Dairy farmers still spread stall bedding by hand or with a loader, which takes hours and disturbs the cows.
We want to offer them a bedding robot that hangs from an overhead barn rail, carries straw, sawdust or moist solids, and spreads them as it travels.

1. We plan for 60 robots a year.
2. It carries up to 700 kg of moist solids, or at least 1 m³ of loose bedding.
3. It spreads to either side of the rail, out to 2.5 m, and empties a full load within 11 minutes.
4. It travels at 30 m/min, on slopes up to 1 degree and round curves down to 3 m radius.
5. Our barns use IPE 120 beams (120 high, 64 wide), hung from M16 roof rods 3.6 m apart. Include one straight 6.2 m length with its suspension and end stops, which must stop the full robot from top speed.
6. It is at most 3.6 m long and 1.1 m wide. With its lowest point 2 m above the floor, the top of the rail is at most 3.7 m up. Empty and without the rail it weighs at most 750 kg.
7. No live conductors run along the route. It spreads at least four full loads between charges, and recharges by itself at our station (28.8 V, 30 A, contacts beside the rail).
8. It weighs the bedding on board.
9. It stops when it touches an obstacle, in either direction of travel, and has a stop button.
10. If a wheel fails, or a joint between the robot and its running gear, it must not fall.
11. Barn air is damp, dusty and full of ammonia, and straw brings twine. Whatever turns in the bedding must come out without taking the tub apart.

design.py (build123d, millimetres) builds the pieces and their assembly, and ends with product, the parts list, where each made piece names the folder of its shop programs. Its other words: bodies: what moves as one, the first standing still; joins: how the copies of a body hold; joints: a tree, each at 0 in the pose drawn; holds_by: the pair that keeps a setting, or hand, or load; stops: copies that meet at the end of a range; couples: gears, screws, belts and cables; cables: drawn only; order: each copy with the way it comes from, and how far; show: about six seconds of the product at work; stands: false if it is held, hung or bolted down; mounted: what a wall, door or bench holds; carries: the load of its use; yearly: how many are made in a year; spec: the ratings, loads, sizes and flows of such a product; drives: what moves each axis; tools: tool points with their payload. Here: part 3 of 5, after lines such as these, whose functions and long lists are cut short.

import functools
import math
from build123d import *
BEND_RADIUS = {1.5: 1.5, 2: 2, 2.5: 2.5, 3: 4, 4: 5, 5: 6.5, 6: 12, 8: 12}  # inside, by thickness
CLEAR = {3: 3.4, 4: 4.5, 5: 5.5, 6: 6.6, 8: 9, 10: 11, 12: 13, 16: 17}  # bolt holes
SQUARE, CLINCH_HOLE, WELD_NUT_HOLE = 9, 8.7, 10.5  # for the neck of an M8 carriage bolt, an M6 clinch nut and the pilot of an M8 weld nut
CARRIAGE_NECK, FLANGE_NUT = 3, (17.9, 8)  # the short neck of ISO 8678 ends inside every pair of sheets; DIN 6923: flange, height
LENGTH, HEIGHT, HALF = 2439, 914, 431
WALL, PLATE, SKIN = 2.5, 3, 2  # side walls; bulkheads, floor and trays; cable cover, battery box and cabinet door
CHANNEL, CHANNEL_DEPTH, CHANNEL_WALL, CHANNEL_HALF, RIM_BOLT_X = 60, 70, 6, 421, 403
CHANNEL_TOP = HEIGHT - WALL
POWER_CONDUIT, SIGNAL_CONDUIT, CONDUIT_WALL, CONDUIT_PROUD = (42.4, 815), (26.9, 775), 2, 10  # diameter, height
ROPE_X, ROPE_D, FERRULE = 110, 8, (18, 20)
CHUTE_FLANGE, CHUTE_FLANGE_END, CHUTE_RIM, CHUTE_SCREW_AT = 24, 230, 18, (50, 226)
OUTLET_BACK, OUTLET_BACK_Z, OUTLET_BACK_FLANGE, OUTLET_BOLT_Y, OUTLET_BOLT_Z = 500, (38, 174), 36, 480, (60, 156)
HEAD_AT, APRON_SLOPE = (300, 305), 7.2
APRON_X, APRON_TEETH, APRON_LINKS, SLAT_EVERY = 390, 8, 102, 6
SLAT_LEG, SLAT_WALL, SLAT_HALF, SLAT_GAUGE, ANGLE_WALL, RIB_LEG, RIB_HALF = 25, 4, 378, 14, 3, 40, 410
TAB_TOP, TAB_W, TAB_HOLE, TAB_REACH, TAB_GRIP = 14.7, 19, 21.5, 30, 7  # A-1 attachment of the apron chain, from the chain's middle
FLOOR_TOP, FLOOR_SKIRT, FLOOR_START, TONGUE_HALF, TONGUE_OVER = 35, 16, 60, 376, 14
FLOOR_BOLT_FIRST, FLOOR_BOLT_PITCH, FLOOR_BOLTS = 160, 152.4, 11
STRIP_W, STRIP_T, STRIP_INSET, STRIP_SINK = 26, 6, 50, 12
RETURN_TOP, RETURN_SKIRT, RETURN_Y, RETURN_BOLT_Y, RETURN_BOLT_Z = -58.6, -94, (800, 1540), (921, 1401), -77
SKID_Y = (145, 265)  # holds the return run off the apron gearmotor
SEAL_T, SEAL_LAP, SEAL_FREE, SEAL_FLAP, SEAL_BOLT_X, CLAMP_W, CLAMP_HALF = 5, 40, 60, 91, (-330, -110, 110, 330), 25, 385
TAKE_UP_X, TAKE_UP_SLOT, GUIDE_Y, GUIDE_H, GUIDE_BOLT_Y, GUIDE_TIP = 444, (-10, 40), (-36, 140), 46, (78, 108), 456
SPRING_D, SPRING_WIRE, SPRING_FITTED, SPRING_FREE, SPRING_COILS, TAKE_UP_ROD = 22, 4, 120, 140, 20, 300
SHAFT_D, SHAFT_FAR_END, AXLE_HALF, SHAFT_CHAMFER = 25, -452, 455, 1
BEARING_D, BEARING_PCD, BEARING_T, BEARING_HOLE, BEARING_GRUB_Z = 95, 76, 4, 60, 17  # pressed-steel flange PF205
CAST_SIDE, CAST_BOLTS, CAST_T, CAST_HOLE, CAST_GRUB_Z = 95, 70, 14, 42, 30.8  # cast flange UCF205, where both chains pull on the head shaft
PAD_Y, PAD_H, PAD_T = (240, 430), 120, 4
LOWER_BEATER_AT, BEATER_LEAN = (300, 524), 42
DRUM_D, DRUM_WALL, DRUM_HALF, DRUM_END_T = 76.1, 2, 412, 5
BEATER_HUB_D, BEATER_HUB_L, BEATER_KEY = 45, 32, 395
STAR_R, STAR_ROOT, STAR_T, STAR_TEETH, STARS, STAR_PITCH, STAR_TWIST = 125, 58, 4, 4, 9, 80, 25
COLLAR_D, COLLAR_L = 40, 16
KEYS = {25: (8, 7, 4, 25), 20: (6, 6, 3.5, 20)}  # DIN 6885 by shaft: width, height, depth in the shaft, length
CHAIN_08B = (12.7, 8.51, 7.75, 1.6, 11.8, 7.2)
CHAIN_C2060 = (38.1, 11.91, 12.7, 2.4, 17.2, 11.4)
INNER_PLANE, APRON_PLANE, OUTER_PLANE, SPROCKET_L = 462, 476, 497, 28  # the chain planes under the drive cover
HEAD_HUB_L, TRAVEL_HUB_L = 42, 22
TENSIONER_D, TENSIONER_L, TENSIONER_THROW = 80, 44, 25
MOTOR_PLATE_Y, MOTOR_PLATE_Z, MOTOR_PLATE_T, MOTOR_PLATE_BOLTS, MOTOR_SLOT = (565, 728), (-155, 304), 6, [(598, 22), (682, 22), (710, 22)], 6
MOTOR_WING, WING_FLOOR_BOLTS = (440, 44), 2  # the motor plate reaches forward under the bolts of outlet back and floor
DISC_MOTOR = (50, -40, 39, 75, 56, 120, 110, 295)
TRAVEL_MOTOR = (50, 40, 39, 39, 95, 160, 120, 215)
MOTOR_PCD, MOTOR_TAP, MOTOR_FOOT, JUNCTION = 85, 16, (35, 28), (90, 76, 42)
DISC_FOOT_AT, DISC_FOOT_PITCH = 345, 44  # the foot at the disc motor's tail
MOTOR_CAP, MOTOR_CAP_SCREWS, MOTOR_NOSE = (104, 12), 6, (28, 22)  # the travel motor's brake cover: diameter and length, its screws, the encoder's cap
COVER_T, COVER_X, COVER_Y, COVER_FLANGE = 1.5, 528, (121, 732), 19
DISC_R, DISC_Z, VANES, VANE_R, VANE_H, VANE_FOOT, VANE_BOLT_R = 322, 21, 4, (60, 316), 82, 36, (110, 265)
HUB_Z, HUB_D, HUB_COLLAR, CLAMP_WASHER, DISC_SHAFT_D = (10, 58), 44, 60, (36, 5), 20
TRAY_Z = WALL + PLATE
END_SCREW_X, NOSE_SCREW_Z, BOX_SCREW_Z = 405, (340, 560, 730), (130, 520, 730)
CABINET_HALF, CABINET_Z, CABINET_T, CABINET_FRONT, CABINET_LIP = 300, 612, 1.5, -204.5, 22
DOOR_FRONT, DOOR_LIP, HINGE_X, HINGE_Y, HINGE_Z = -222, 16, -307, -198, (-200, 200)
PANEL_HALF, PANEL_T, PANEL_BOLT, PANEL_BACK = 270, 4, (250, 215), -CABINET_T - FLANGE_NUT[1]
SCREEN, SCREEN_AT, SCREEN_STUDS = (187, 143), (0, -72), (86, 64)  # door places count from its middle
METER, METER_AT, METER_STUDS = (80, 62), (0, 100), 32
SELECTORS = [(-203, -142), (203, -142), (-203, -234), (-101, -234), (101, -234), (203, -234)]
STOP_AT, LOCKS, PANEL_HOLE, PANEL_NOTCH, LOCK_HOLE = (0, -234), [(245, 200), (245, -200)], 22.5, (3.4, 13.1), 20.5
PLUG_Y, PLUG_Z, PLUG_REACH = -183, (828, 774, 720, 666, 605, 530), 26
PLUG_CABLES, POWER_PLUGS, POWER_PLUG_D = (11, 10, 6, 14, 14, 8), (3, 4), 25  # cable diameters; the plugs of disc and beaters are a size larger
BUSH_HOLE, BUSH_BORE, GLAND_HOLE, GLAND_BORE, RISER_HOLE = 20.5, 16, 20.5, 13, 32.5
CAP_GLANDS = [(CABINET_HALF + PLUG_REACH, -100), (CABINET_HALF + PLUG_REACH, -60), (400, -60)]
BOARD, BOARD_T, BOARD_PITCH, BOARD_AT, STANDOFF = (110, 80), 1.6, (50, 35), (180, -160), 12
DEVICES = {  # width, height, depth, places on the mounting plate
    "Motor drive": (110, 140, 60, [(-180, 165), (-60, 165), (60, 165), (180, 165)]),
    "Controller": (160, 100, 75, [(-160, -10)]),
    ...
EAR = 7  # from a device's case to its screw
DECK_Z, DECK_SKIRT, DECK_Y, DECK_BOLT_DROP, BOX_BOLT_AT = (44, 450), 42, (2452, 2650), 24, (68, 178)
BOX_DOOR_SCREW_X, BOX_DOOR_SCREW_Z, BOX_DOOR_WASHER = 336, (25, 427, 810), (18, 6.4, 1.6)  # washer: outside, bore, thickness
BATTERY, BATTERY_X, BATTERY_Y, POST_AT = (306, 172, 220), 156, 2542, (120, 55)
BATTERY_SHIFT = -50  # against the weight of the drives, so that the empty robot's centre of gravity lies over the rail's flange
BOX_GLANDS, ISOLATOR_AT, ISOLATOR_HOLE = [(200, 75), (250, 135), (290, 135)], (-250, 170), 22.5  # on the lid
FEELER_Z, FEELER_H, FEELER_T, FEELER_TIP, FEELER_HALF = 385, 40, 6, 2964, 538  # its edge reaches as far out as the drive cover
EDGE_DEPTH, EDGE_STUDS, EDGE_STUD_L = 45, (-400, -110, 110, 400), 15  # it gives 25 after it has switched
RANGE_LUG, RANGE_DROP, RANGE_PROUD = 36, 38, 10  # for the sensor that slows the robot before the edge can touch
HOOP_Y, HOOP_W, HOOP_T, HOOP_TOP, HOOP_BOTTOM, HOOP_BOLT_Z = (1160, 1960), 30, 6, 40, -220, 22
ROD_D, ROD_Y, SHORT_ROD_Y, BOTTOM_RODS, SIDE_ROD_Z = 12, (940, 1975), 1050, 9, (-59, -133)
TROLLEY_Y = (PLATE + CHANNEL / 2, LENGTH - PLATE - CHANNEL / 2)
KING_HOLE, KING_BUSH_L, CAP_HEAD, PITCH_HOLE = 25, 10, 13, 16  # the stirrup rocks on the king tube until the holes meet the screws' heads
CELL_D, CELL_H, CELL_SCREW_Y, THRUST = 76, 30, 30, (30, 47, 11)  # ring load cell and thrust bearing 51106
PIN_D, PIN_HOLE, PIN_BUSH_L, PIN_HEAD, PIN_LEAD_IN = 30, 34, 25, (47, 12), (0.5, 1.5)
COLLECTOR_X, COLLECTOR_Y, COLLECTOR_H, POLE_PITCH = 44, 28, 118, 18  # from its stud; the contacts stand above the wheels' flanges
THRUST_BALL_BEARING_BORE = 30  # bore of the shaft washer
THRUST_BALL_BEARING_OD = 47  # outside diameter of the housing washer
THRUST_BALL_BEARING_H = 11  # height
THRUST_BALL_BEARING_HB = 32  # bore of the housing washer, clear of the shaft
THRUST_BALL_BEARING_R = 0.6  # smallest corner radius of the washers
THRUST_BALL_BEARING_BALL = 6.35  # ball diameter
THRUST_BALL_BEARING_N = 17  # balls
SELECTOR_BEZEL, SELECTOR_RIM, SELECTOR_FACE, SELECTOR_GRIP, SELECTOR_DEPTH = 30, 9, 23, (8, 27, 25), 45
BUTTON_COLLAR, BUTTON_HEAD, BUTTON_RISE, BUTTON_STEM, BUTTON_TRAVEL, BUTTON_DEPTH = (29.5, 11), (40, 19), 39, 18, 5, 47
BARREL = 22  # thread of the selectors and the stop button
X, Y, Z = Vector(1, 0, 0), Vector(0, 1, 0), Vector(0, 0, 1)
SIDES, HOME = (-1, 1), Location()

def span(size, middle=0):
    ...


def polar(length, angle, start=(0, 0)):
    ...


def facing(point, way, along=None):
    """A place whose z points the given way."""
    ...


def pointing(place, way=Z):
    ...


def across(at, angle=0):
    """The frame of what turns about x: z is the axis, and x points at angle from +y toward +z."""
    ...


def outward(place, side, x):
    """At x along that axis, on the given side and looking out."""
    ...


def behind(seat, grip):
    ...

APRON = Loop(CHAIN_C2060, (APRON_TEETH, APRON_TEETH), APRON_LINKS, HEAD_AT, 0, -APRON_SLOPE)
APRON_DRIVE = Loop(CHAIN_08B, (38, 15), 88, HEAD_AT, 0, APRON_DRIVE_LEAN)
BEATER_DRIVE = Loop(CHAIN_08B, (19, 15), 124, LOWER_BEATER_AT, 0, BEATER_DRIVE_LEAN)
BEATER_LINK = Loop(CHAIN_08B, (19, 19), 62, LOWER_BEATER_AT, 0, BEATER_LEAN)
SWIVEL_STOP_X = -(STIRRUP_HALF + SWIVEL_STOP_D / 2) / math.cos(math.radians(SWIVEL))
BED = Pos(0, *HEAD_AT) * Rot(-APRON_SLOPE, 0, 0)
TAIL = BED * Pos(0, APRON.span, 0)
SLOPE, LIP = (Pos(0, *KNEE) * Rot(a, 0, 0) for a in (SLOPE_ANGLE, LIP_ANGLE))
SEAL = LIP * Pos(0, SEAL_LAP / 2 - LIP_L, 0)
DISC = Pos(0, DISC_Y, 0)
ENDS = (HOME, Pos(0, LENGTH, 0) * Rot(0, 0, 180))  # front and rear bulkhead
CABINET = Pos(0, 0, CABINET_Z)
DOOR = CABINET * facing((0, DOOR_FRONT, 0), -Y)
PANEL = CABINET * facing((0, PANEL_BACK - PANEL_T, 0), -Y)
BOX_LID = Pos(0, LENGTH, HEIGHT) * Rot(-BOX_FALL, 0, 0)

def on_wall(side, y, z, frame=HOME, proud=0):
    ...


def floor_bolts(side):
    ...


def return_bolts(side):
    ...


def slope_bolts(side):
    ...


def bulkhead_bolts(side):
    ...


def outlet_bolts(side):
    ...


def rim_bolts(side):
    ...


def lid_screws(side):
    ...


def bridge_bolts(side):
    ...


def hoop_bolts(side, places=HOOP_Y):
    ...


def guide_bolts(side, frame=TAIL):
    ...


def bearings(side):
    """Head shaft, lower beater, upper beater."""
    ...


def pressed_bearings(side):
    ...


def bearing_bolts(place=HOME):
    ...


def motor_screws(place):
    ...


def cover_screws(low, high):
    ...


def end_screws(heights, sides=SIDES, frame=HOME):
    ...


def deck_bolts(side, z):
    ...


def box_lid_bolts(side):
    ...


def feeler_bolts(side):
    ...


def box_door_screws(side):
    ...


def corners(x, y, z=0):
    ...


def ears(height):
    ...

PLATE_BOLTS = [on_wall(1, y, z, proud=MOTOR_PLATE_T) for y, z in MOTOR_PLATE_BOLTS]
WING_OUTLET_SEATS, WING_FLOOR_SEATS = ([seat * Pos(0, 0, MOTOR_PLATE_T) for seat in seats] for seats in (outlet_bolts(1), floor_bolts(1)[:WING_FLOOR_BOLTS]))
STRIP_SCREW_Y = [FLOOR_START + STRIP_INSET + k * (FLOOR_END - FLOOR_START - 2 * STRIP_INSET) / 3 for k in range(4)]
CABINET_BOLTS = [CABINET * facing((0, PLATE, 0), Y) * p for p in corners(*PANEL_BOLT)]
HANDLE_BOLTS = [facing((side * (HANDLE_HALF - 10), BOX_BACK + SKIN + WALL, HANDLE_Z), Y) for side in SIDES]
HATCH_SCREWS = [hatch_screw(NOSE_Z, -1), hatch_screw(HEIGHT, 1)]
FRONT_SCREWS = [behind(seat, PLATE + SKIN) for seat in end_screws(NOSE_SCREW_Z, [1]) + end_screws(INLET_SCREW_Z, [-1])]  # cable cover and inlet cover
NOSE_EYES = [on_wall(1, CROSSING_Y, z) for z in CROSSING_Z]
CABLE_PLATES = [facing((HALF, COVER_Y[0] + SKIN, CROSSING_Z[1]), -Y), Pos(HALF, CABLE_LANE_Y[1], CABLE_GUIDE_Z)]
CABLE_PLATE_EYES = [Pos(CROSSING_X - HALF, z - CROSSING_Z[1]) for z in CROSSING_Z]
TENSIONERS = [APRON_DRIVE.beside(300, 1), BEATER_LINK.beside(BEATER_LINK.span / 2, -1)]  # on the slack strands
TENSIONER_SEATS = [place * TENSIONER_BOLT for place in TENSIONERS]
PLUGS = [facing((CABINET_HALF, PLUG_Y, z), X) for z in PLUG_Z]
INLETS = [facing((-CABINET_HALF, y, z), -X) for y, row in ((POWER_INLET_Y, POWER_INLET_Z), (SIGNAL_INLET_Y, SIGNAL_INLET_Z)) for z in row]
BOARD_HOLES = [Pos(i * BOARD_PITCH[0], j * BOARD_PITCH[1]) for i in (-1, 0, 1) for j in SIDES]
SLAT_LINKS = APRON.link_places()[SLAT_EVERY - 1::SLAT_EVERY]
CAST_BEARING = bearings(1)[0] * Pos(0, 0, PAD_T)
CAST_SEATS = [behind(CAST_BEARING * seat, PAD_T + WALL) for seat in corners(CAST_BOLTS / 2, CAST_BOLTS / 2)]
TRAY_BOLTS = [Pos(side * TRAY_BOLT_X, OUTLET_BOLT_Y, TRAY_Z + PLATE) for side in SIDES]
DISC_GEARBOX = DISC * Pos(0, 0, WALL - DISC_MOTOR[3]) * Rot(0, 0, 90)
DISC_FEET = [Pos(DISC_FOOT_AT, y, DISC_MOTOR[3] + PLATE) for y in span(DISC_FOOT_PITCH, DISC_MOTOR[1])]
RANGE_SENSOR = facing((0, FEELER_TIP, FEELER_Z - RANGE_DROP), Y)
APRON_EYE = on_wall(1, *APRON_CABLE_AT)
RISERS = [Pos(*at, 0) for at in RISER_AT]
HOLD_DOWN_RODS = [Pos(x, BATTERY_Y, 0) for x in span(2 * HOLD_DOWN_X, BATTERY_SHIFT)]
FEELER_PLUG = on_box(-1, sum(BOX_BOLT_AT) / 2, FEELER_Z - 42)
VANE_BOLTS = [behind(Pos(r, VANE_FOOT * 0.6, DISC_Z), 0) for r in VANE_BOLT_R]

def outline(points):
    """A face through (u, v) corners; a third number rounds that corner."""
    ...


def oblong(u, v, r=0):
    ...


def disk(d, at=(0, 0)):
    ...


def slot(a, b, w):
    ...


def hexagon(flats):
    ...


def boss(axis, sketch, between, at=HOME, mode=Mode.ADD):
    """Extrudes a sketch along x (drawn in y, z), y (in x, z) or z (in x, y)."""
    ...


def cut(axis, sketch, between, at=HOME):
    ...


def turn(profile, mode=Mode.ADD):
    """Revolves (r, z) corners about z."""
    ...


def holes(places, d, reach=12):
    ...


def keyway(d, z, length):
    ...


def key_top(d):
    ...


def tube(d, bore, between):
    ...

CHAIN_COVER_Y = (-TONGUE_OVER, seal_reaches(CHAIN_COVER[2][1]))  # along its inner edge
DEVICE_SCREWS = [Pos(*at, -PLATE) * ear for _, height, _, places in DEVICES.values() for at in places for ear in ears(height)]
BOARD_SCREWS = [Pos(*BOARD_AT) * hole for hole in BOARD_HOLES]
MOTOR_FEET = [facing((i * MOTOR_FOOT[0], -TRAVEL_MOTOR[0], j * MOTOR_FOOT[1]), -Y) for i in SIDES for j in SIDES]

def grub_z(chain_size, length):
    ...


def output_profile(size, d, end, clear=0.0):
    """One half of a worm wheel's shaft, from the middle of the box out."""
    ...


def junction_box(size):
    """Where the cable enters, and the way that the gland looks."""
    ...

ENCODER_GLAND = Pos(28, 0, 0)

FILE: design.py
def gearmotor(size):
    """The output turns about z, and the motor lies along +x."""
    half, worm, wide, face, neck, flange_d, motor, length = size
    through, end = size is TRAVEL_MOTOR, neck + 12 + length
    with BuildPart() as case:
        low, high = sorted((math.copysign(half, -worm), worm + math.copysign(33, worm)))
        boss("z", oblong(span(2 * half), (low, high), 8), span(2 * wide))
        boss("x", disk(58, (worm, 0)), (-half - 5, neck))
        boss("x", disk(flange_d, (worm, 0)), (neck, neck + 12))
        boss("x", disk(motor - 4, (worm, 0)), (neck, end))
        boss("x", disk(motor, (worm, 0)), (end - 48, end - 4))  # brush end
        gland = junction_box(size)
        boss("z", disk(20), (0, 16), gland)
        if through:
            boss("z", disk(14), (0, 16), gland * ENCODER_GLAND)
            boss("z", oblong(span(JUNCTION[0]), span(JUNCTION[2]), 6), (-JUNCTION[1], 0), gland)
            holes(MOTOR_FEET, 8, MOTOR_TAP)
            boss("x", disk(MOTOR_CAP[0], (worm, 0)), (end, end + MOTOR_CAP[1]))
            boss("x", disk(MOTOR_NOSE[0], (worm, 0)), (end, end + MOTOR_CAP[1] + MOTOR_NOSE[1]))
            for k in range(MOTOR_CAP_SCREWS):
                boss("x", hexagon(8).moved(Pos(*polar(MOTOR_CAP[0] / 2 - 9, 360 * k / MOTOR_CAP_SCREWS, (worm, 0)))), (end, end + MOTOR_CAP[1] + 3.5))
        else:
            boss("z", oblong(span(JUNCTION[1]), span(JUNCTION[2]), 6), (-JUNCTION[0], 0), gland)
            boss("z", disk(104), (0, face))
            holes(motor_screws(Pos(0, 0, face)), 8, MOTOR_TAP)
        if size is DISC_MOTOR:
            boss("z", oblong(span(24, DISC_FOOT_AT), span(DISC_FOOT_PITCH + 24, worm), 4), (0, face + PLATE))
            holes(DISC_FEET, 8, MOTOR_TAP + 4)
        room = output_profile(size, 28, face + 5, 0.05)
        back = [(r, -z) for r, z in room[::-1]] if through else [(0, -30.05), (14.05, -30.05), (14.05, -12.05), (24.05, -12.05)]
        turn([p for k, p in enumerate(back + room) if p != (back + room)[k - 1]], Mode.SUBTRACT)
    return case.part


def gearmotor_output(size, d, end, keyways, shoulder=0):
    with BuildPart() as output:
        front = output_profile(size[:3] + (size[3] + shoulder,), d, end)
        turn(([(r, -z) for r, z in front[::-1]] if size is TRAVEL_MOTOR else [(0, -30), (14, -30), (14, -12), (24, -12)]) + front)
        for z in keyways:
            keyway(d, z, KEYS[d][3])
        if size is DISC_MOTOR:
            holes([Pos(0, 0, end)], 8, 22)
    return output.part


def make_battery():
    with BuildPart() as battery:
        boss("z", oblong(span(BATTERY[0]), span(BATTERY[1]), 8), (0, BATTERY[2]))
        for side in SIDES:
            at = (side * POST_AT[0], POST_AT[1])
            boss("z", disk(20, at), (BATTERY[2], BATTERY[2] + 4))
            boss("z", disk(8, at), (BATTERY[2], BATTERY[2] + 22))
    return battery.part


def make_main_fuse():
    with BuildPart() as fuse:
        boss("z", oblong((-12, 60), span(22), 4), (0, 3))
        boss("z", oblong((26, 60), span(22), 4), (0, 26))
        holes([HOME], CLEAR[8])
    return fuse.part


def make_safety_edge():
    with BuildPart() as edge:
        boss("x", outline([(0, -15), (EDGE_DEPTH, -13, 10), (EDGE_DEPTH, 13, 10), (0, 15)]), span(2 * FEELER_HALF - 20))
        for x in EDGE_STUDS:
            boss("y", disk(5, (x, 0)), (-EDGE_STUD_L, 0))
    return edge.part


def make_sensor():
    with BuildPart() as sensor:
        turn([(0, -82), (5, -82), (5, -70), (9, -70), (9, -0.5), (8.5, 0), (0, 0)])
    return sensor.part


def make_collector():
    with BuildPart() as collector:
        boss("z", disk(18), (-20, 0))
        boss("z", oblong((-14, 58), (-18, 58), 6), (0, 14))
        for y in span(40, COLLECTOR_Y):
            boss("z", disk(18, (COLLECTOR_X, y)), (0, COLLECTOR_H))  # sprung posts
        boss("z", oblong(span(34, COLLECTOR_X), span(110, COLLECTOR_Y), 5), (COLLECTOR_H - 22, COLLECTOR_H))
    return collector.part


def make_collector_contact():
    with BuildPart() as contact:
        boss("x", outline([(-45, 0), (45, 0), (36, 14), (-36, 14)]), span(8))
    return contact.part


def device(name):
    """A case with two ears, and a row of terminals along its lower edge."""
    width, height, depth, _ = DEVICES[name]
    with BuildPart() as case:
        boss("z", oblong(span(width), (14 - height / 2, height / 2), 2), (0, depth))
        boss("z", oblong(span(width - 8), span(height)), (0, 24))
        boss("z", oblong(span(20), span(height + 4 * EAR), 3), (0, PLATE))
        holes(ears(height), CLEAR[4])
    return case.part


def bezel(size, depth, window, studs):
    with BuildPart() as part:
        boss("z", oblong(span(size[0]), span(size[1]), 3), (0, depth))
        cut("z", window, (depth - 1, depth))
        for seat in studs:
            boss("z", disk(4), (-10, 0), seat)
    return part.part


SCREEN_WINDOW, METER_WINDOW = oblong(span(142), span(107, 4)), oblong(span(70), (-5, 27))  # 7 inch


def make_screen():
    with BuildPart() as screen:
        add(bezel(SCREEN, 6, SCREEN_WINDOW, corners(*SCREEN_STUDS)))
        boss("z", oblong(span(SCREEN[0] - 28), span(SCREEN[1] - 28), 2), (-38, 0))
    return screen.part


def make_voltmeter():
    with BuildPart() as meter:
        add(bezel(METER, 10, METER_WINDOW, [Pos(side * METER_STUDS, 0) for side in SIDES]))
        boss("z", disk(48), (-30, 0))
    return meter.part


def turned(*profile):
    with BuildPart() as part:
        turn(list(profile))
    return part.part


def make_isolator():
    with BuildPart() as block:
        boss("z", disk(29), (0, 8))
        boss("z", oblong(span(30), span(40), 2), (8, 44))
        cut("z", disk(22), (0, 16))
    return block.part


LOCK_GRIP, LOCK_SQUARE, LOCK_CAM_T, LOCK_RAMP = CABINET_FRONT + CABINET_T - DOOR_FRONT, 7, 4, 2.2


def make_lock_plug():
    with BuildPart() as plug:
        turn([(0, 4), (5, 4), (5, -4), (6.5, -4), (6.5, -8), (5, -8), (5, -LOCK_GRIP), (0, -LOCK_GRIP)])
        cut("z", oblong(span(2), span(12)), (1, 4))
        boss("z", oblong(span(LOCK_SQUARE), span(LOCK_SQUARE)), (0.2 - LOCK_GRIP - LOCK_CAM_T, -LOCK_GRIP))
        holes([Pos(0, 0, -LOCK_GRIP - LOCK_CAM_T)], 4)
    return plug.part


def make_lock_cam():
    with BuildPart() as cam:
        blade, foot = slot((0, 0), (36, 0), 18), -LOCK_GRIP - LOCK_RAMP
        boss("z", blade, (-LOCK_GRIP - LOCK_CAM_T, foot))
        extrude(blade.moved(Pos(0, 0, foot)), amount=LOCK_RAMP, dir=Z, taper=72)  # the ramp that draws the door onto its seal
        boss("z", disk(14), (foot, -LOCK_GRIP))
        cut("z", oblong(span(LOCK_SQUARE + 0.06), span(LOCK_SQUARE + 0.06)), (-LOCK_GRIP - LOCK_CAM_T, -LOCK_GRIP))
    return cam.part


def hinge_half(upper):
    reach = -HINGE_X - CABINET_HALF
    with BuildPart() as half:
        if upper:
            turn([(3.55, 0), (6, 0), (6, 26), (2, 31), (0, 31), (0, 22), (3.55, 22)])
            boss("z", outline([(-2, -4.5), (4, -4), (5, -8.5), (reach, -8.5), (reach, -19), (2, -19)]), (0, 26))
        else:
            turn([(0, -31), (2, -31), (6, -26), (6, 0), (3.5, 0), (3.5, 19), (2.5, 20), (0, 20)])
            boss("z", oblong((4, reach), (-2, 12)), (-26, -0.5))
    return half.part


def make_door_gasket():
    with BuildPart() as gasket:
        between = (DOOR_FRONT - CABINET_FRONT - 1.4, 0.5 - SKIN)  # 20 high when free, so the shut door squeezes it by 22%
        boss("z", oblong(span(2 * CABINET_HALF - 10), span(2 * CABINET_HALF - 10), 12), between)
        cut("z", oblong(span(2 * CABINET_HALF - 36), span(2 * CABINET_HALF - 36), 3), between)
    return gasket.part


def angled_plug(d):
    r = d / 2
    with BuildPart() as plug:
        turn([(0, -14), (r, -14), (r, 0), (r + 4, 0), (r + 4, 14), (r + 2.5, 14), (r + 2.5, PLUG_REACH + r - 1), (r - 1, PLUG_REACH + r + 3), (0, PLUG_REACH + r + 3)])
        boss("x", disk(d + 2, (0, PLUG_REACH)), (0, 24))
    return plug.part


def make_gland():
    with BuildPart() as gland:
        turn([(0, -10), (10, -10), (10, 0), (11, 0), (11, 20), (8, 25), (0, 25)])
        boss("z", hexagon(24), (0, 5))
        cut("z", disk(GLAND_BORE), (-10, 25))
    return gland.part


def cable_bush(d, bore):
    return turned((bore / 2, -8), (d / 2, -8), (d / 2, 0), (d / 2 + 2, 0), (d / 2 + 2, 2), (d / 2 + 1, 3), (bore / 2 + 1, 3), (bore / 2, 2))


def conduit_bush(d):
    seat = d / 2 - CONDUIT_WALL
    return turned((seat - 1.2, -12), (seat - 0.5, -12), (seat + 0.3, -8), (seat, -8), (seat + 0.3, -4), (seat, -4), (seat, 0), (d / 2, 0), (d / 2, 2), (seat, 2), (seat - 1.2, 1))


HEX = {4: (7, 2.8, 3.2), 5: (8, 3.5, 4.7), 6: (10, 4, 5.2), 8: (13, 5.3, 6.8), 10: (16, 6.4, 8.4), 12: (18, 7.5, 10.8), 16: (24, 10, 14.8), 20: (30, 12.5, 18)}  # flats, head, nut


def hex_bolt(d, length):
    with BuildPart() as bolt:
        boss("z", hexagon(HEX[d][0]), (0, HEX[d][1]))
        boss("z", disk(d), (-length, 0))
    return bolt.part


def make_flange_bolt():
    with BuildPart() as bolt:
        turn([(0, -20), (4, -20), (4, 0), (8.65, 0), (8.65, 1.2), (6, 2.6), (0, 2.6)])
        boss("z", hexagon(13), (0, 8.1))
    return bolt.part


def make_flange_nut():
    d, height = FLANGE_NUT
    with BuildPart() as part:
        turn([(4, 0), (d / 2, 0), (d / 2, 1.2), (6, 2.6), (4, 2.6)])
        add(nut(8, height=height))
    return part.part


def cap_screw(d, length):
    with BuildPart() as screw:
        turn([(0, -length), (d / 2, -length), (d / 2, 0), (CAP_HEAD / 2, 0), (CAP_HEAD / 2, d - 0.8), (CAP_HEAD / 2 - 0.7, d), (0, d)])
        cut("z", hexagon(6), (d - 4.4, d))
    return screw.part


def make_dust_cap():
    (d, h), skirt = PIN_HEAD, 0.3 - (THRUST[2] - 2)
    return turned((0, h), (d / 2 - 0.3, h), (d / 2 - 0.3, 1), (d / 2 + 0.5, 0), (d / 2 + 0.5, skirt), (d / 2 + 2, skirt), (d / 2 + 2, h + 2, 2), (0, h + 2))


def round_head(d, length, head, height, key):
    with BuildPart() as screw:
        turn([(0, -length), (d / 2, -length), (d / 2, 0), (head / 2, 0), (head / 2, 0.2 * height), (0.4 * head, 0.65 * height), (0.24 * head, height), (0, height)])
        cut("z", hexagon(key), (0.4 * height, height))
    return screw.part


def carriage_bolt(length):
    with BuildPart() as bolt:
        turn([(0, -length), (4, -length), (4, 0), (9, 0), (9, 0.8), (6.8, 2.9), (3.6, 4.1), (0, 4.5)])
        boss("z", oblong(span(8.4), span(8.4)), (-CARRIAGE_NECK, 0))
    return bolt.part


def nut(d, flats=None, height=None, nylon=False):
    flats, height = flats or HEX[d][0], height or HEX[d][2]
    with BuildPart() as part:
        boss("z", hexagon(flats), (0, height))
        if nylon:
            boss("z", disk(0.9 * flats), (height, height + 0.3 * d))
        cut("z", disk(d), (0, 2 * height))
    return part.part


def make_weld_nut():
    with BuildPart() as part:
        add(nut(8, 14, 5.6))
        add(tube(WELD_NUT_HOLE - 0.05, 8, (-0.9, 0)))
    return part.part


def stud(d, length):
    return turned((0, -length), (d / 2, -length), (d / 2, 0), (0, 0))


def make_isolator_knob():
    with BuildPart() as knob:
        turn([(0, -16), (11, -16), (11, 0), (22, 0), (22, 10), (16, 16), (0, 16)])
        boss("z", oblong(span(46), span(10), 4), (16, 32))
    return knob.part


def make_lock_barrel():
    return turned((5.05, -18), (10, -18), (10, 0), (14, 0), (14, 2), (12, 4), (5.05, 4), (5.05, -3.95), (6.55, -3.95), (6.55, -8.05), (5.05, -8.05))


def circlip(size, groove, inward):
    """It sits on its groove's floor, and thins toward its lugs."""
    t, width, lug, gap, hole = size
    floor, way = groove / 2, -1 if inward else 1
    eye, lug_angle = floor + way * (lug - hole), math.degrees((gap / 2 + hole) / (floor + way * lug / 2))
    with BuildPart() as ring:
        with BuildSketch():
            radii = [(floor, 0), (floor + way * 0.8 * width, way * 0.2 * width)][::-way]
            for (r, shift), mode in zip(radii, (Mode.ADD, Mode.SUBTRACT)):
                with Locations((0, shift)):
                    Circle(r, mode=mode)
            with BuildSketch(mode=Mode.PRIVATE) as lugs:
                Circle(max(floor, floor + way * lug))
                Circle(min(floor, floor + way * lug), mode=Mode.SUBTRACT)
                add(outline([(0, 0), *(polar(groove, side * 1.8 * lug_angle - 90) for side in SIDES)]), mode=Mode.INTERSECT)
            add(lugs.sketch)
        extrude(amount=t)
        cut("z", oblong(span(gap), (-groove, 0)), (0, t))
        holes([Pos(*polar(eye, side * lug_angle - 90)) for side in SIDES], hole)
    return ring.part

def thrust_ball_bearing_helper(bore, outside):
    with BuildPart() as washer:
        Cylinder(outside / 2, (THRUST_BALL_BEARING_H - 0.55 * THRUST_BALL_BEARING_BALL) / 2, align=(Align.CENTER, Align.CENTER, Align.MIN))
        Cylinder(bore / 2, THRUST_BALL_BEARING_H, mode=Mode.SUBTRACT)
        fillet(washer.edges().filter_by(GeomType.CIRCLE).group_by(Axis.Z)[0], THRUST_BALL_BEARING_R)
        with Locations((0, 0, THRUST_BALL_BEARING_H / 2 + 0.02 * THRUST_BALL_BEARING_BALL - 0.02)):
            Torus((THRUST_BALL_BEARING_BORE + THRUST_BALL_BEARING_OD) / 4, 0.52 * THRUST_BALL_BEARING_BALL, mode=Mode.SUBTRACT)  # the groove that the balls run in
    return washer.part


def make_thrust_ball_bearing_housing_washer():
    return thrust_ball_bearing_helper(THRUST_BALL_BEARING_HB, THRUST_BALL_BEARING_OD)


def make_thrust_ball_bearing_balls():
    with BuildPart() as balls:
        Cylinder((THRUST_BALL_BEARING_BORE + THRUST_BALL_BEARING_OD) / 4 + 0.58 * THRUST_BALL_BEARING_BALL, 0.35 * THRUST_BALL_BEARING_BALL)  # the cage
        Cylinder((THRUST_BALL_BEARING_BORE + THRUST_BALL_BEARING_OD) / 4 - 0.58 * THRUST_BALL_BEARING_BALL, THRUST_BALL_BEARING_H, mode=Mode.SUBTRACT)
        with PolarLocations((THRUST_BALL_BEARING_BORE + THRUST_BALL_BEARING_OD) / 4, THRUST_BALL_BEARING_N):
            Sphere(THRUST_BALL_BEARING_BALL / 2)
    return Pos(0, 0, THRUST_BALL_BEARING_H / 2) * balls.part


def make_thrust_ball_bearing_shaft_washer():
    return Location((0, 0, THRUST_BALL_BEARING_H), (180, 0, 0)) * thrust_ball_bearing_helper(THRUST_BALL_BEARING_BORE, THRUST_BALL_BEARING_OD - 0.2)


def make_selector_head():
    rim, pocket = SELECTOR_BEZEL / 2, SELECTOR_FACE / 2 + 0.15
    with BuildPart() as head:
        turn([(0, 2), (0, -2), (8, -2), (8, -16), (BARREL / 2, -16), (BARREL / 2, 0), (rim, 0), (rim, SELECTOR_RIM - 1.5), (rim - 1.5, SELECTOR_RIM), (pocket, SELECTOR_RIM), (pocket, 2)])
        boss("z", oblong(span(3), (10.3, 12.7)), (-0.8 * SKIN, 0))  # sits in the hole's notch
    return head.part


def make_selector_handle():
    width, length, top = SELECTOR_GRIP
    with BuildPart() as handle:
        boss("z", disk(SELECTOR_FACE), (2, SELECTOR_RIM + 0.5))
        with BuildSketch(Plane.XY.offset(SELECTOR_RIM + 0.3)):
            RectangleRounded(width, length, 3.5)
        extrude(amount=top - SELECTOR_RIM - 0.3, taper=3)
        fillet(handle.edges().group_by(Axis.Z)[-1], 0.8)
        cut("z", oblong(span(1.6), (3, 12)), (top - 0.5, top))  # pointer
    return handle.part


def ring_nut(d, height):
    with BuildPart() as ring:
        add(tube(d, BARREL, (-SKIN - height, -SKIN)))
        holes([Pos(*polar(d / 2, 30 * k)) for k in range(12)], 2.4)
    return ring.part


def contact_blocks(pitch, length, top, depth):
    """Two blocks side by side, each with two sunk terminal screws."""
    for side in SIDES:
        boss("z", oblong(span(9.8, side * pitch / 2), span(length)), (-depth, top))
    holes(corners(pitch / 2, length / 2 - 5, -depth), 6.5, 2)


def make_selector_contacts():
    with BuildPart() as contacts:
        boss("z", oblong(span(SELECTOR_BEZEL), span(34)), (-20, -12))
        cut("z", disk(BARREL + 0.1), (-16, -12))
        contact_blocks(20, 40, -20, SELECTOR_DEPTH)
    return contacts.part


def make_button_body():
    (d, h), bore = BUTTON_COLLAR, BUTTON_STEM / 2 + 0.15
    return turned((0, -13), (BARREL / 2, -13), (BARREL / 2, 0), (d / 2, 0), (d / 2, h, 1.2), (bore, h), (bore, h - BUTTON_TRAVEL - 1), (0, h - BUTTON_TRAVEL - 1))


def make_button_head():
    (d, h), foot = BUTTON_HEAD, BUTTON_COLLAR[1] - 0.8
    return turned((0, foot), (BUTTON_STEM / 2, foot), (BUTTON_STEM / 2, BUTTON_RISE - h), (d / 2, BUTTON_RISE - h, 1.5), (d / 2, BUTTON_RISE, h / 2), (0, BUTTON_RISE))


def make_button_contacts():
    with BuildPart() as contacts:
        boss("z", oblong(span(BUTTON_COLLAR[0]), span(BUTTON_COLLAR[0]), 2), (-19, -13))
        contact_blocks(10, 38, -19, BUTTON_DEPTH)
    return contacts.part


# ---------------------------------------------------------------- where each copy goes, in the order of assembly

COPIES, JOINS, GROUPS = {}, [], []
GRIP_3 = WALL + PLATE


def newest(piece, back=0):
    return f"{piece}-{len(COPIES[piece]) - back}"


def put(piece, places, travel=40, way=None, body="tub", **joins):
    """Adds copies of a piece, joined to the copies named; gives their steps. Each comes down its own z unless a way is given."""
    steps = {}
    for place in [places] if isinstance(places, Location) else places:
        COPIES.setdefault(piece, []).append((body, place))
        JOINS.extend([newest(piece), other, kind] for kind, others in joins.items() for other in ([others] if isinstance(others, str) else others))
        start = tuple(round(v, 5) + 0.0 for v in (pointing(place) if way is None else way))
        steps.setdefault(start, {"put": [], "from": start, "travel": travel})["put"].append(newest(piece))
    return list(steps.values())


def unit(*parts):
    """The parts of one bought unit go in together."""
    return [{**steps[0], "put": [name for step in steps for name in step["put"]]} for steps in zip(*parts)]


def singly(steps):
    """One copy at a time, where a hand has to reach in for each."""
    return [{**step, "put": [name]} for step in steps for name in step["put"]]


def via(steps, way_out):
    """Adds the rest of the way for copies that a hand brings in round a corner."""
    paths = []
    for step in singly(steps):
        piece, _, number = step["put"][0].rpartition("-")
        first = Vector(step["from"]) * step["travel"]
        moves = [first, *way_out(COPIES[piece][int(number) - 1][1].position + first)]
        paths.append({"put": step["put"], "path": [[round(v, 3) for v in move] for move in moves if move.length]})
    return paths


def out_of_tub(at, front=110):
    """Down between the slats from under the floor, or else up through the open top."""
    inward = X * (min(max(at.X, -300), 300) - at.X)
    if at.Y > 400 and at.Z < 450:
        return [inward, Z * min(0, 120 - at.Z), Y * (-50 * (at.Y < OUTLET_BACK)), Z * (-40 - min(at.Z, 120))]
    duck = min(0, CHANNEL_TOP - CHANNEL_DEPTH - 16 - at.Z)
    return [Z * duck, inward + Y * (min(max(at.Y, front), LENGTH - 110) - at.Y), Z * (HEIGHT + 50 - at.Z - duck)]


def out_of_box(at):
    return [Vector(-math.copysign(90, at.X), 0, -60), Y * 260]


def threaded_in(steps):
    return [{"put": step["put"], "in_place": "threaded"} for step in steps]


def group(name, steps, travel, way):
    """Built aside, then put in as one."""
    GROUPS.append({"group": name, "steps": steps})
    return [{"put": ["@" + name], "from": tuple(way), "travel": travel}]


def bolted(seats, grip, bolt="Carriage bolt", lock="Flange nut", body="tub", travel=30, way_out=None):
    bolts, nuts = put(bolt, seats, travel, body=body), put(lock, [behind(seat, grip) for seat in seats], 22, body=body)
    return bolts + (via(nuts, way_out) if way_out else singly(nuts))


def clinched(seats, grip, sheet):
    return singly(put("Clinch nut", [behind(seat, grip) for seat in seats], 8, press=sheet))


def with_glands(places, grip):
    return put("Cable gland", places, 20) + singly(put("Gland nut", [behind(place, grip) for place in places], 15))


def with_bushes(places, grip, bush="Cable bush", lock="Bush nut"):
    return [step for place in places for step in put(bush, place, 15) + put(lock, behind(place, grip), 15)]


def middle_first(three):
    return [three[k] for k in (1, 0, 2)]


def key_in(place, d, body):
    """Lies in the shaft at that place, on the side of its x."""
    return put("Long key" if body == "head shaft" else f"Key {KEYS[d][0]}", place * facing((d / 2 - KEYS[d][2], 0, 0), X, Z), 15, body=body)


def keyed(piece, frame, side, plane, size, length, bore, body, travel=60):
    """A sprocket on its key, with a set screw on the key."""
    place = frame * Pos(0, 0, plane) * Rot(90 - 90 * side, 0, 0)
    grub = place * Pos(key_top(bore) + 8, 0, grub_z(size, length)) * Rot(0, 90, 0)
    return (key_in(place * Pos(0, 0, (length - size[5]) / 2), bore, body)
            + put(piece, place, travel, X * math.copysign(1, plane), body) + put("Set screw", grub, 25, body=body))


SHAFT_BODIES = ("head shaft", "lower beater", "upper beater")


def pressed_units(side, travel):
    steps = []
    for place, body in list(zip(bearings(side), SHAFT_BODIES))[side > 0:]:
        steps += unit(put("Bearing flange", place, travel), put("Bearing insert", place, travel, body=body))
    return steps


def bearing_seats(side):
    return [seat for place in pressed_bearings(side) for seat in bearing_bolts(place)]


def wall_group(side):
    wall, inward = ("Near wall" if side > 0 else "Far wall"), -side * X
    flip = Rot(0, 0, 90 - 90 * side)
    steps = put(wall, HOME)
    wall = newest(wall)
    steps += put("Wrap ring", [behind(place, WALL) for place in bearings(side)[1:]], weld=wall)
    steps += put("Chain cover", BED * Pos(0, sum(CHAIN_COVER_Y) / 2, 0) * flip, 80, inward, weld=wall)
    steps += put("Chute" if side > 0 else "Far chute", HOME, 60, inward, weld=wall)
    steps += bolted([on_wall(side, *CHUTE_SCREW_AT)], WALL + SKIN, "Button screw M6x12", "Lock nut M6")
    steps += put("Return skid", BED * Pos(0, sum(SKID_Y) / 2, 0) * flip, 60, inward, weld=wall)
    if side > 0:
        steps += put("Bearing pad", HOME, 20, X, weld=wall) + put("Cable plate", CABLE_PLATES, 20, X, weld=wall)
        steps += put("Weld nut", [behind(seat, WALL) for seat in TENSIONER_SEATS], 15, weld=wall)
    steps += clinched(lid_screws(side), SKIN + WALL, wall)
    if side > 0:
        steps += clinched(cover_screws(0, HEIGHT), COVER_T + WALL, wall) + with_bushes([APRON_EYE], WALL)
        steps += with_bushes([plate * eye for plate in CABLE_PLATES for eye in middle_first(CABLE_PLATE_EYES)], PLATE)
    steps += put("Return rail", BED * Pos(0, sum(RETURN_BOLT_Y) / 2, 0) * flip, 60, inward) + bolted(return_bolts(side), GRIP_3)
    if side > 0:
        steps += put("Carriage bolt", bearing_seats(side), 24) + put("Hex bolt M10x35", CAST_SEATS, 40)
    else:
        steps += pressed_units(side, 20) + bolted(bearing_seats(side), WALL + BEARING_T, lock="Lock nut M8", travel=24)
    steps += put("Take-up guide", TAIL * Rot(0, 90 - 90 * side, 0), 20, -inward) + bolted(guide_bolts(side), GRIP_3, "Button screw M6x16", "Lock nut M6")
    return group(wall, steps, 200, -inward)


def near_bearings():
    """They go over their shafts one by one, once the wall stands."""
    steps = pressed_units(1, 110) + put("Lock nut M8", [behind(seat, WALL + BEARING_T) for seat in bearing_seats(1)], 22)
    steps += unit(put("Cast bearing housing", CAST_BEARING, 110), put("Cast bearing insert", CAST_BEARING, 110, body="head shaft"))
    washers = [behind(seat, WALL + PAD_T + CAST_T) for seat in CAST_SEATS]
    steps += put("Washer M10", washers, 22) + put("Lock nut M10", [seat * Pos(0, 0, 2) for seat in washers], 22)
    return steps + put("Set screw", CAST_BEARING * Pos(SHAFT_D / 2 + 8, 0, CAST_GRUB_Z) * Rot(0, 90, 0), 15, body="head shaft")


def bulkhead_group(piece, end, way):
    top = end * Pos(0, TROLLEY_Y[0], CHANNEL_TOP)
    channel = put("Hanger channel", top * Rot(180, 0, 0))
    channel += put("Doubler", top * Pos(0, 0, -CHANNEL_WALL), 70, -Z, weld=newest("Hanger channel"))
    channel += put("Swivel stop", top * Pos(SWIVEL_STOP_X, 0, 0), 20, weld=newest("Hanger channel"))
    steps = channel + put(piece, end, 50, pointing(end, -Y), weld=newest("Hanger channel"))
    steps += singly(put("Rope ferrule", [behind(top * Pos(side * ROPE_X, 0, 0), CHANNEL_WALL) for side in SIDES], 75))
    if end is ENDS[0]:
        steps += clinched(FRONT_SCREWS, PLATE + SKIN, newest(piece))
    return group(piece, steps, 90, way)


def floor_steps():
    steps = put("Floor", BED)
    ribs = [BED * Pos(0, FLOOR_BOLT_FIRST + (3 * k + 0.45) * FLOOR_BOLT_PITCH, FLOOR_TOP - PLATE) * Rot(180, 0, 0) for k in range(4)]
    steps += put("Floor rib", ribs, 60, weld="Floor-1")
    steps += put("Wear strip", [BED * Pos(side * APRON_X, 0, FLOOR_TOP) for side in SIDES])
    seats = [BED * Pos(side * APRON_X, y, FLOOR_TOP + STRIP_T - 0.4) for side in SIDES for y in STRIP_SCREW_Y]
    return steps + bolted(seats, STRIP_T + PLATE - 0.4, "Countersunk screw", "Lock nut M5")


def slope_group():
    steps = put("Tail slope", HOME) + put("Tail seal", SEAL) + put("Seal clamp", SEAL * Pos(0, 0, SEAL_T))
    steps += bolted([SEAL * Pos(x, 0, SEAL_T + PLATE) for x in SEAL_BOLT_X], SEAL_T + 2 * PLATE, "Button screw M6x20", "Lock nut M6")
    return group("tail slope", steps, 480, pointing(LIP, Y))


def head_group():
    frame = across(HEAD_AT)
    steps = put("Head shaft", frame, body="head shaft")
    for side in SIDES:
        steps += keyed("Apron sprocket", frame, -side, side * APRON_X, CHAIN_C2060, HEAD_HUB_L, SHAFT_D, "head shaft", 160)
    return group("head shaft", steps, 140, pointing(BED, -Y))


def tail_group():
    frame = across(APRON.end, -APRON_SLOPE)
    steps = put("Tail axle", frame)
    for side, body in zip(SIDES, ("far idler", "near idler")):
        outer = APRON_X + CHAIN_C2060[5] / 2
        collars = [outward(frame, side, x) for x in (outer - HEAD_HUB_L - 0.2 - COLLAR_L / 2, outer + 0.2 + COLLAR_L / 2)]
        steps += put("Shaft collar", collars[0], 130)
        steps += put("Tail idler", outward(across(APRON.end, APRON.end_angle), -side, -APRON_X), 110, side * X, body)
        steps += put("Shaft collar", collars[1], 70)
        steps += put("Collar screw", [collar * Pos(SHAFT_D / 2 + 10, 0, 0) * Rot(0, 90, 0) for collar in collars], 15)
    return group("tail axle", steps, 140, pointing(BED, Y))


def beater_group(body, at, angle):
    frame = across(at, angle)
    steps = put("Beater drum", frame, body=body)
    drum = newest("Beater drum")
    for k in range(STARS):
        place = frame * Pos(0, 0, (k - STARS // 2) * STAR_PITCH) * Rot(0, 0, k * STAR_TWIST)
        steps += put("Beater star", place, DRUM_HALF + 20 - (k - STARS // 2) * STAR_PITCH, body=body, weld=drum)
    steps += put("Drum end", [outward(frame, side, DRUM_HALF - DRUM_END_T) for side in SIDES], 20, body=body, weld=drum)
    hubs = [frame * Pos(0, 0, side * BEATER_KEY) for side in SIDES]
    for side, hub in zip(SIDES, hubs):
        steps += put("Beater hub", hub, 50, side * X, body, weld=newest("Drum end", side < 0))
    keyed_shaft = put("Beater shaft", frame, body=body) + [step for hub in hubs for step in key_in(hub, SHAFT_D, body)]
    steps += group(f"{body} shaft", keyed_shaft, 900, X) + put("Set screw", [hub * Pos(key_top(SHAFT_D) + 8, 0, 0) * Rot(0, 90, 0) for hub in hubs], 30, body=body)
    return group(body, steps, 900, X)


def apron_group():
    steps = floor_steps() + head_group() + tail_group()
    for side, piece in zip(SIDES, ("Far apron chain", "Near apron chain")):
        steps += threaded_in(put(piece, APRON.place * Pos(0, 0, side * APRON_X)))
    for link in (APRON.place * place for place in SLAT_LINKS):
        top = link * Pos(0, TAB_TOP + SLAT_WALL, 0)
        steps += put("Slat", top * Pos(-SLAT_GAUGE, 0, 0) * Rot(0, 0, -90), 40, pointing(link, Y))
        steps += put("Button screw M6x12", [top * facing((0, 0, side * (APRON_X - TAB_HOLE)), Y) for side in SIDES], 20)
    return group("apron", steps, 900, X)


def take_up(side):
    rod = TAIL * facing((side * TAKE_UP_X, TAKE_UP_ROD - SHAFT_D / 2, 0), Y)
    seat = TAIL * facing((side * TAKE_UP_X, GUIDE_Y[1], 0), Y)
    jam = put("Nut M10", TAIL * facing((side * TAKE_UP_X, SHAFT_D / 2, 0), Y, Z), 30, side * X)
    return (jam + put("Take-up rod", rod, 170) + put("Take-up spring", seat, 160) + put("Washer M10", seat * Pos(0, 0, SPRING_FITTED))
            + put("Lock nut M10", seat * Pos(0, 0, SPRING_FITTED + 2)))


def side_drive(name, loop, size, face):
    """A gearmotor on the motor plate, its shaft reaching into the drive cover."""
    body = name.lower() + " motor"
    steps = unit(put(f"{name} gearmotor", across(loop.end) * Pos(0, 0, face - size[3]), 110, -X),
                 put(f"{name} gearmotor shaft", across(loop.end, loop.end_angle) * Pos(0, 0, face - size[3]), 110, -X, body))
    return steps + put("Flange bolt", motor_screws(across(loop.end) * Pos(0, 0, HALF + MOTOR_PLATE_T)), 30)


def tensioners():
    """Each is clamped between two washers; the inner one lifts it over the bolt heads. The apron's stands on the motor plate, the other on the wall."""
    lifted, t = lambda places, z: [place * Pos(0, 0, base + z) for place, base in zip(places, (MOTOR_PLATE_T, 0))], CLAMP_WASHER[1]
    steps = put("Clamp washer", lifted(TENSIONER_SEATS, 0)) + put("Chain tensioner", lifted(TENSIONERS, t)) + put("Clamp washer", lifted(TENSIONER_SEATS, t + TENSIONER_L))
    return steps + put("Hex bolt M8x70", lifted(TENSIONER_SEATS, 2 * t + TENSIONER_L), 80)


def drive_chains():
    steps = tensioners()
    for piece, at, angle, plane, body in [
            ("Sprocket 38", HEAD_AT, 0, APRON_PLANE, "head shaft"),
            ("Sprocket 15", APRON_DRIVE.end, APRON_DRIVE.end_angle, APRON_PLANE, "apron motor"),
            ("Sprocket 19", LOWER_BEATER_AT, 0, INNER_PLANE, "lower beater"),
            ("Sprocket 19", BEATER_LINK.end, BEATER_LINK.end_angle, INNER_PLANE, "upper beater"),
            ("Sprocket 19", LOWER_BEATER_AT, 0, OUTER_PLANE, "lower beater"),
            ("Sprocket 15", BEATER_DRIVE.end, BEATER_DRIVE.end_angle, OUTER_PLANE, "beater motor")]:
        steps += keyed(piece, across(at, angle), 1, plane, CHAIN_08B, HEAD_HUB_L if body == "head shaft" else SPROCKET_L, SHAFT_D, body, 80)
    for piece, loop, plane in [("Apron drive chain", APRON_DRIVE, APRON_PLANE), ("Beater link chain", BEATER_LINK, INNER_PLANE), ("Beater drive chain", BEATER_DRIVE, OUTER_PLANE)]:
        steps += threaded_in(put(piece, loop.place * Pos(0, 0, plane)))
    return steps


DISC_SHAFT_END, DISC_KEY = HUB_Z[1] - 1 - DISC_GEARBOX.position.Z, sum(HUB_Z) / 2 - DISC_GEARBOX.position.Z


def disc_group():
    rotor = put("Disc hub", DISC * Rot(0, 0, 90), body="disc") + put("Disc", DISC, 60, body="disc", weld="Disc hub-1")
    vanes = [DISC * Rot(0, 0, 360 * k / VANES) for k in range(VANES)]
    rotor += put("Vane", vanes, body="disc") + bolted([vane * seat for vane in vanes for seat in VANE_BOLTS], 2 * PLATE, "Button screw M8x16", "Lock nut M8", "disc")
    steps = put("Disc bridge", HOME) + put("Disc tray", DISC * Pos(0, 0, TRAY_Z), weld="Disc bridge-1") + put("Disc shroud", DISC, weld="Disc tray-1")
    steps += unit(put("Disc gearmotor", DISC_GEARBOX, 90, -Z), put("Disc gearmotor shaft", DISC_GEARBOX, 90, -Z, "disc"))
    steps += put("Flange bolt", motor_screws(DISC * Pos(0, 0, TRAY_Z + PLATE)) + [DISC_GEARBOX * seat * Pos(0, 0, PLATE) for seat in DISC_FEET], 30)
    steps += key_in(DISC_GEARBOX * Pos(0, 0, DISC_KEY), DISC_SHAFT_D, "disc") + group("disc", rotor, 110, Z)
    steps += put("Clamp washer", DISC * Pos(0, 0, HUB_Z[1]), body="disc") + put("Flange bolt", DISC * Pos(0, 0, HUB_Z[1] + CLAMP_WASHER[1]), body="disc")
    steps = group("disc unit", steps, 620, -Y) + bolted(bridge_bolts(1) + bridge_bolts(-1), GRIP_3)
    steps += via(put("Carriage bolt", TRAY_BOLTS, 30), lambda at: [X * math.copysign(170, at.X), Y * -50, Z * -90])
    return steps + singly(put("Flange nut", [behind(seat, PLATE + SKIN) for seat in TRAY_BOLTS], 22))


POST_TOP = BATTERY[2] + 4
POSTS = [(BATTERY_SHIFT + i * BATTERY_X + j * POST_AT[0], BATTERY_Y + POST_AT[1]) for i in SIDES for j in SIDES]
FUSES = {z: Pos(*POSTS[0], z + POST_TOP) for z in DECK_Z}  # one on the plus post of each string


def deck_group(z):
    steps = put("Battery deck", Pos(0, 0, z))
    if z == DECK_Z[1]:
        steps += with_bushes([Pos(0, 0, z) * riser for riser in RISERS], PLATE, "Deck bush", "Deck bush nut")
    steps += put("Battery", [Pos(BATTERY_SHIFT + side * BATTERY_X, BATTERY_Y, z) for side in SIDES])
    steps += put("Hold-down", Pos(BATTERY_SHIFT, BATTERY_Y, z + BATTERY[2]))
    seats = [rod * Pos(0, 0, z + BATTERY[2] + ANGLE_WALL) for rod in HOLD_DOWN_RODS]
    steps += bolted([seat * Pos(0, 0, 12) for seat in seats], BATTERY[2] + ANGLE_WALL + PLATE + 12, "Hold-down rod", "Lock nut M8", travel=260) + put("Lock nut M8", seats)
    posts = [Pos(*at, z + POST_TOP) for at in POSTS]
    steps += put("Main fuse", FUSES[z])
    posts[0] = FUSES[z] * Pos(0, 0, 3)
    return group(f"battery deck at {z}", steps + put("Nut M8", posts, 25), 60, X)


def box_side_group(side):
    piece = "Near box side" if side > 0 else "Far box side"
    steps = put(piece, HOME) + clinched(end_screws(BOX_SCREW_Z, [-side], ENDS[1]), PLATE + SKIN, newest(piece))
    steps += clinched(box_door_screws(side), 2 * SKIN, newest(piece))
    if side < 0:
        steps += put("Angled plug", FEELER_PLUG, 25) + put("Gland nut", behind(FEELER_PLUG, SKIN), 20)
    return group(piece, steps, 90, side * X)


def box_bolts(side):
    return bolted([seat for z in DECK_Z for seat in deck_bolts(side, z)], SKIN + PLATE, way_out=out_of_box) + bolted(box_lid_bolts(side), SKIN + PLATE)


ISOLATOR = BOX_LID * Pos(*ISOLATOR_AT)


def box_group():
    lid = put("Box lid", HOME) + with_glands([BOX_LID * Pos(*at) for at in BOX_GLANDS], PLATE)
    lid += put("Isolator knob", ISOLATOR) + put("Isolator", behind(ISOLATOR, PLATE))
    steps = box_side_group(-1) + deck_group(DECK_Z[0]) + deck_group(DECK_Z[1]) + group("box lid", lid, 60, X) + box_bolts(-1)
    steps += box_side_group(1) + box_bolts(1)
    return group("battery box", steps, 60, Y) + via(put("Hex bolt M6x12", end_screws(BOX_SCREW_Z, frame=ENDS[1]), 45), out_of_tub)


def tail_end():
    door = put("Box door", HOME) + put("Door handle", HOME, 40, Y) + bolted(HANDLE_BOLTS, SKIN + WALL, "Button screw M6x16", "Lock nut M6")
    edge = Pos(0, FEELER_TIP, FEELER_Z)
    bow = put("Feeler bow", HOME) + put("Safety edge", edge, 30, Y)
    bow += put("Lock nut M5", [edge * facing((x, -FEELER_T, 0), -Y) for x in EDGE_STUDS], 15)
    bow += put("Range sensor", RANGE_SENSOR * Pos(0, 0, RANGE_PROUD), 90) + put("Sensor nut", RANGE_SENSOR, 20) + put("Sensor nut", behind(RANGE_SENSOR, FEELER_T), 75)
    steps = group("feeler", bow, 260, Y) + bolted(feeler_bolts(1) + feeler_bolts(-1), FEELER_T + SKIN, way_out=out_of_box)
    door = group("box door", door, 0, Y)
    steps += [{"put": door[0]["put"], "path": [[0, 4, 0], [0, 0, -900]]}]
    seats = box_door_screws(1) + box_door_screws(-1)
    return steps + put("Washer M6", seats, 20) + put("Hex bolt M6x12", [seat * Pos(0, 0, BOX_DOOR_WASHER[2]) for seat in seats], 20)


def cable_cover_group():
    """The cables are laid while the hatch and the inlet cover are off."""
    steps = put("Cable cover", HOME)
    for piece, seat, way in zip(("Cable cover floor", "Cable cover cap"), HATCH_SCREWS, (-Z, Z)):
        steps += put(piece, HOME, 40, way, weld="Cable cover-1") + clinched([seat], 2 * SKIN, newest(piece))
    steps += with_bushes(middle_first(NOSE_EYES), SKIN) + with_glands([Pos(x, y, HEIGHT) for x, y in CAP_GLANDS], SKIN)
    steps = group("cable cover", steps, 140, X) + put("Inlet cover", HOME, 140, -X) + put("Hex bolt M6x12", FRONT_SCREWS, 160)
    hatch = put("Cable hatch", HOME) + put("Cable comb", HOME, 20, Y, glue="Cable hatch-1")
    return steps + group("cable hatch", hatch, 140, X) + put("Button screw M6x8", HATCH_SCREWS, 20)


HINGES = [CABINET * Pos(HINGE_X, HINGE_Y, z) for z in HINGE_Z]
BOARD_PLACE = PANEL * Pos(*BOARD_AT, STANDOFF - PANEL_T)


def cabinet_steps():
    shell = put("Cabinet shell", HOME)
    for side in SIDES:
        shell += put("Cabinet end", CABINET * Rot(0, 90 - 90 * side, 0), weld="Cabinet shell-1")
    shell += put("Hinge pin half", HINGES, 20, -X, weld="Cabinet shell-1")
    large, small = ([place for k, place in enumerate(PLUGS) if (k in POWER_PLUGS) == power] for power in (True, False))
    shell += put("Angled plug", small, 25) + put("Power plug", large, 25) + put("Cable gland", INLETS, 20)
    for lock, places in (("Gland nut", small + INLETS), ("Power plug nut", large)):
        shell += via(put(lock, [behind(place, CABINET_T) for place in places], 40), lambda at: [Y * (DOOR_FRONT - 40 - at.Y)])
    panel = put("Mounting plate", PANEL) + put("Standoff", [PANEL * seat * Pos(0, 0, -PANEL_T) for seat in BOARD_SCREWS], 20, Y, press="Mounting plate-1")
    for name, (_, _, _, places) in DEVICES.items():
        panel += put(name, [PANEL * Pos(*at) for at in places])
    panel += put("Pan screw M4", [PANEL * seat * Pos(0, 0, PLATE) for seat in DEVICE_SCREWS], 90) + put("Stop board", BOARD_PLACE)
    panel += put("Pan screw M3", [BOARD_PLACE * seat * Pos(0, 0, BOARD_T) for seat in BOARD_HOLES], 20)
    steps = group("cabinet", shell, 220, -Y)
    steps += via(put("Long carriage bolt", CABINET_BOLTS, 35), out_of_tub) + put("Flange nut", [behind(seat, PLATE + CABINET_T) for seat in CABINET_BOLTS], 230)
    steps += group("mounting plate", panel, 230, -Y)
    return steps + put("Lock nut M8", [PANEL * seat for seat in corners(*PANEL_BOLT)], 230)


def door_group():
    at = lambda *places: [DOOR * Pos(*p) for p in places]
    inside = lambda places: [behind(place, SKIN) for place in places]
    steps = put("Cabinet door", DOOR, body="door") + put("Hinge sleeve half", HINGES, 20, -X, "door", weld="Cabinet door-1")
    steps += put("Door gasket", DOOR, 30, Y, "door", glue="Cabinet door-1")
    steps += put("Touch screen", at(SCREEN_AT), 50, body="door") + put("Voltmeter", at(METER_AT), body="door")
    studs = [at(SCREEN_AT)[0] * p for p in corners(*SCREEN_STUDS)] + [at(METER_AT)[0] * Pos(side * METER_STUDS, 0) for side in SIDES]
    steps += put("Nut M4", inside(studs), 45, body="door")
    for k, place in enumerate(at(*SELECTORS)):
        steps += unit(put("Selector head", place, body="door"), put("Selector handle", place, body=f"selector {k + 1}"))
        steps += put("Selector nut", place, 40, Y, "door") + put("Selector contacts", place, 40, Y, "door", press=newest("Selector head"))  # they latch on
    steps += unit(put("Stop button body", at(STOP_AT), body="door"), put("Stop button head", at(STOP_AT), body="stop button"))
    steps += put("Stop button nut", at(STOP_AT), 40, Y, "door") + put("Stop button contacts", at(STOP_AT), 40, Y, "door")
    for place, body in zip(at(*LOCKS), ("upper lock", "lower lock")):
        steps += unit(put("Lock barrel", place, body="door"), put("Lock plug", place, body=body)) + put("Lock nut", inside([place]), body="door")
        steps += put("Lock cam", place, 20, Y, body) + put("Pan screw M4", behind(place, LOCK_GRIP + LOCK_CAM_T), 20, body=body)
    door = group("cabinet door", steps, 0, -Y)
    return [{"put": door[0]["put"], "path": [[0, 0, 22], [-16, 0, 0], [0, -80, 0]]}]


def covers():
    steps = put("Lower cover", HOME, 120, X) + put("Upper cover", HOME, 120, X) + put("Button screw M6x8", cover_screws(0, HEIGHT), 20)
    return steps + put("Beater lid", HOME) + put("Button screw M6x12", lid_screws(1) + lid_screws(-1), 20)


def basket_group():
    steps = put("Basket hoop", [Pos(0, y, 0) for y in HOOP_Y])
    hoops, reach = ["Basket hoop-1", "Basket hoop-2"], HALF - BEND_RADIUS[HOOP_T]
    bottom = [Pos(reach * (2 * k / (BOTTOM_RODS - 1) - 1), 0, HOOP_BOTTOM + HOOP_T + ROD_D / 2) for k in range(BOTTOM_RODS)]
    steps += put("Basket rod", bottom, 280, weld=hoops) + put("Basket rod", [Pos(ROD_D / 2 - HALF, 0, z) for z in SIDE_ROD_Z], 40, X, weld=hoops)
    steps += put("Short basket rod", [Pos(HALF - ROD_D / 2, 0, z) for z in SIDE_ROD_Z], 40, -X, weld=hoops)
    return group("basket", steps, 260, -Z) + bolted(hoop_bolts(1) + hoop_bolts(-1), HOOP_T + WALL, way_out=lambda at: [X * math.copysign(12, -at.X), Z * -70])

def wall_bolts(side):
    """On the near side the motor plate goes on with them."""
    steps, floor = bolted(rim_bolts(side), WALL + CHANNEL_WALL, way_out=out_of_tub), floor_bolts(side)
    if side > 0:
        steps += put("Motor plate", HOME, 40, X) + bolted(PLATE_BOLTS, MOTOR_PLATE_T + WALL)
        steps += bolted(WING_OUTLET_SEATS, MOTOR_PLATE_T + WALL + SKIN, "Long carriage bolt", way_out=out_of_tub)
        steps += bolted(WING_FLOOR_SEATS, MOTOR_PLATE_T + GRIP_3, "Long carriage bolt", way_out=out_of_tub)
        floor = floor[WING_FLOOR_BOLTS:]
    else:
        steps += bolted(outlet_bolts(side), WALL + SKIN, way_out=out_of_tub)
    return steps + bolted(bulkhead_bolts(side) + floor + slope_bolts(side), GRIP_3, way_out=out_of_tub)
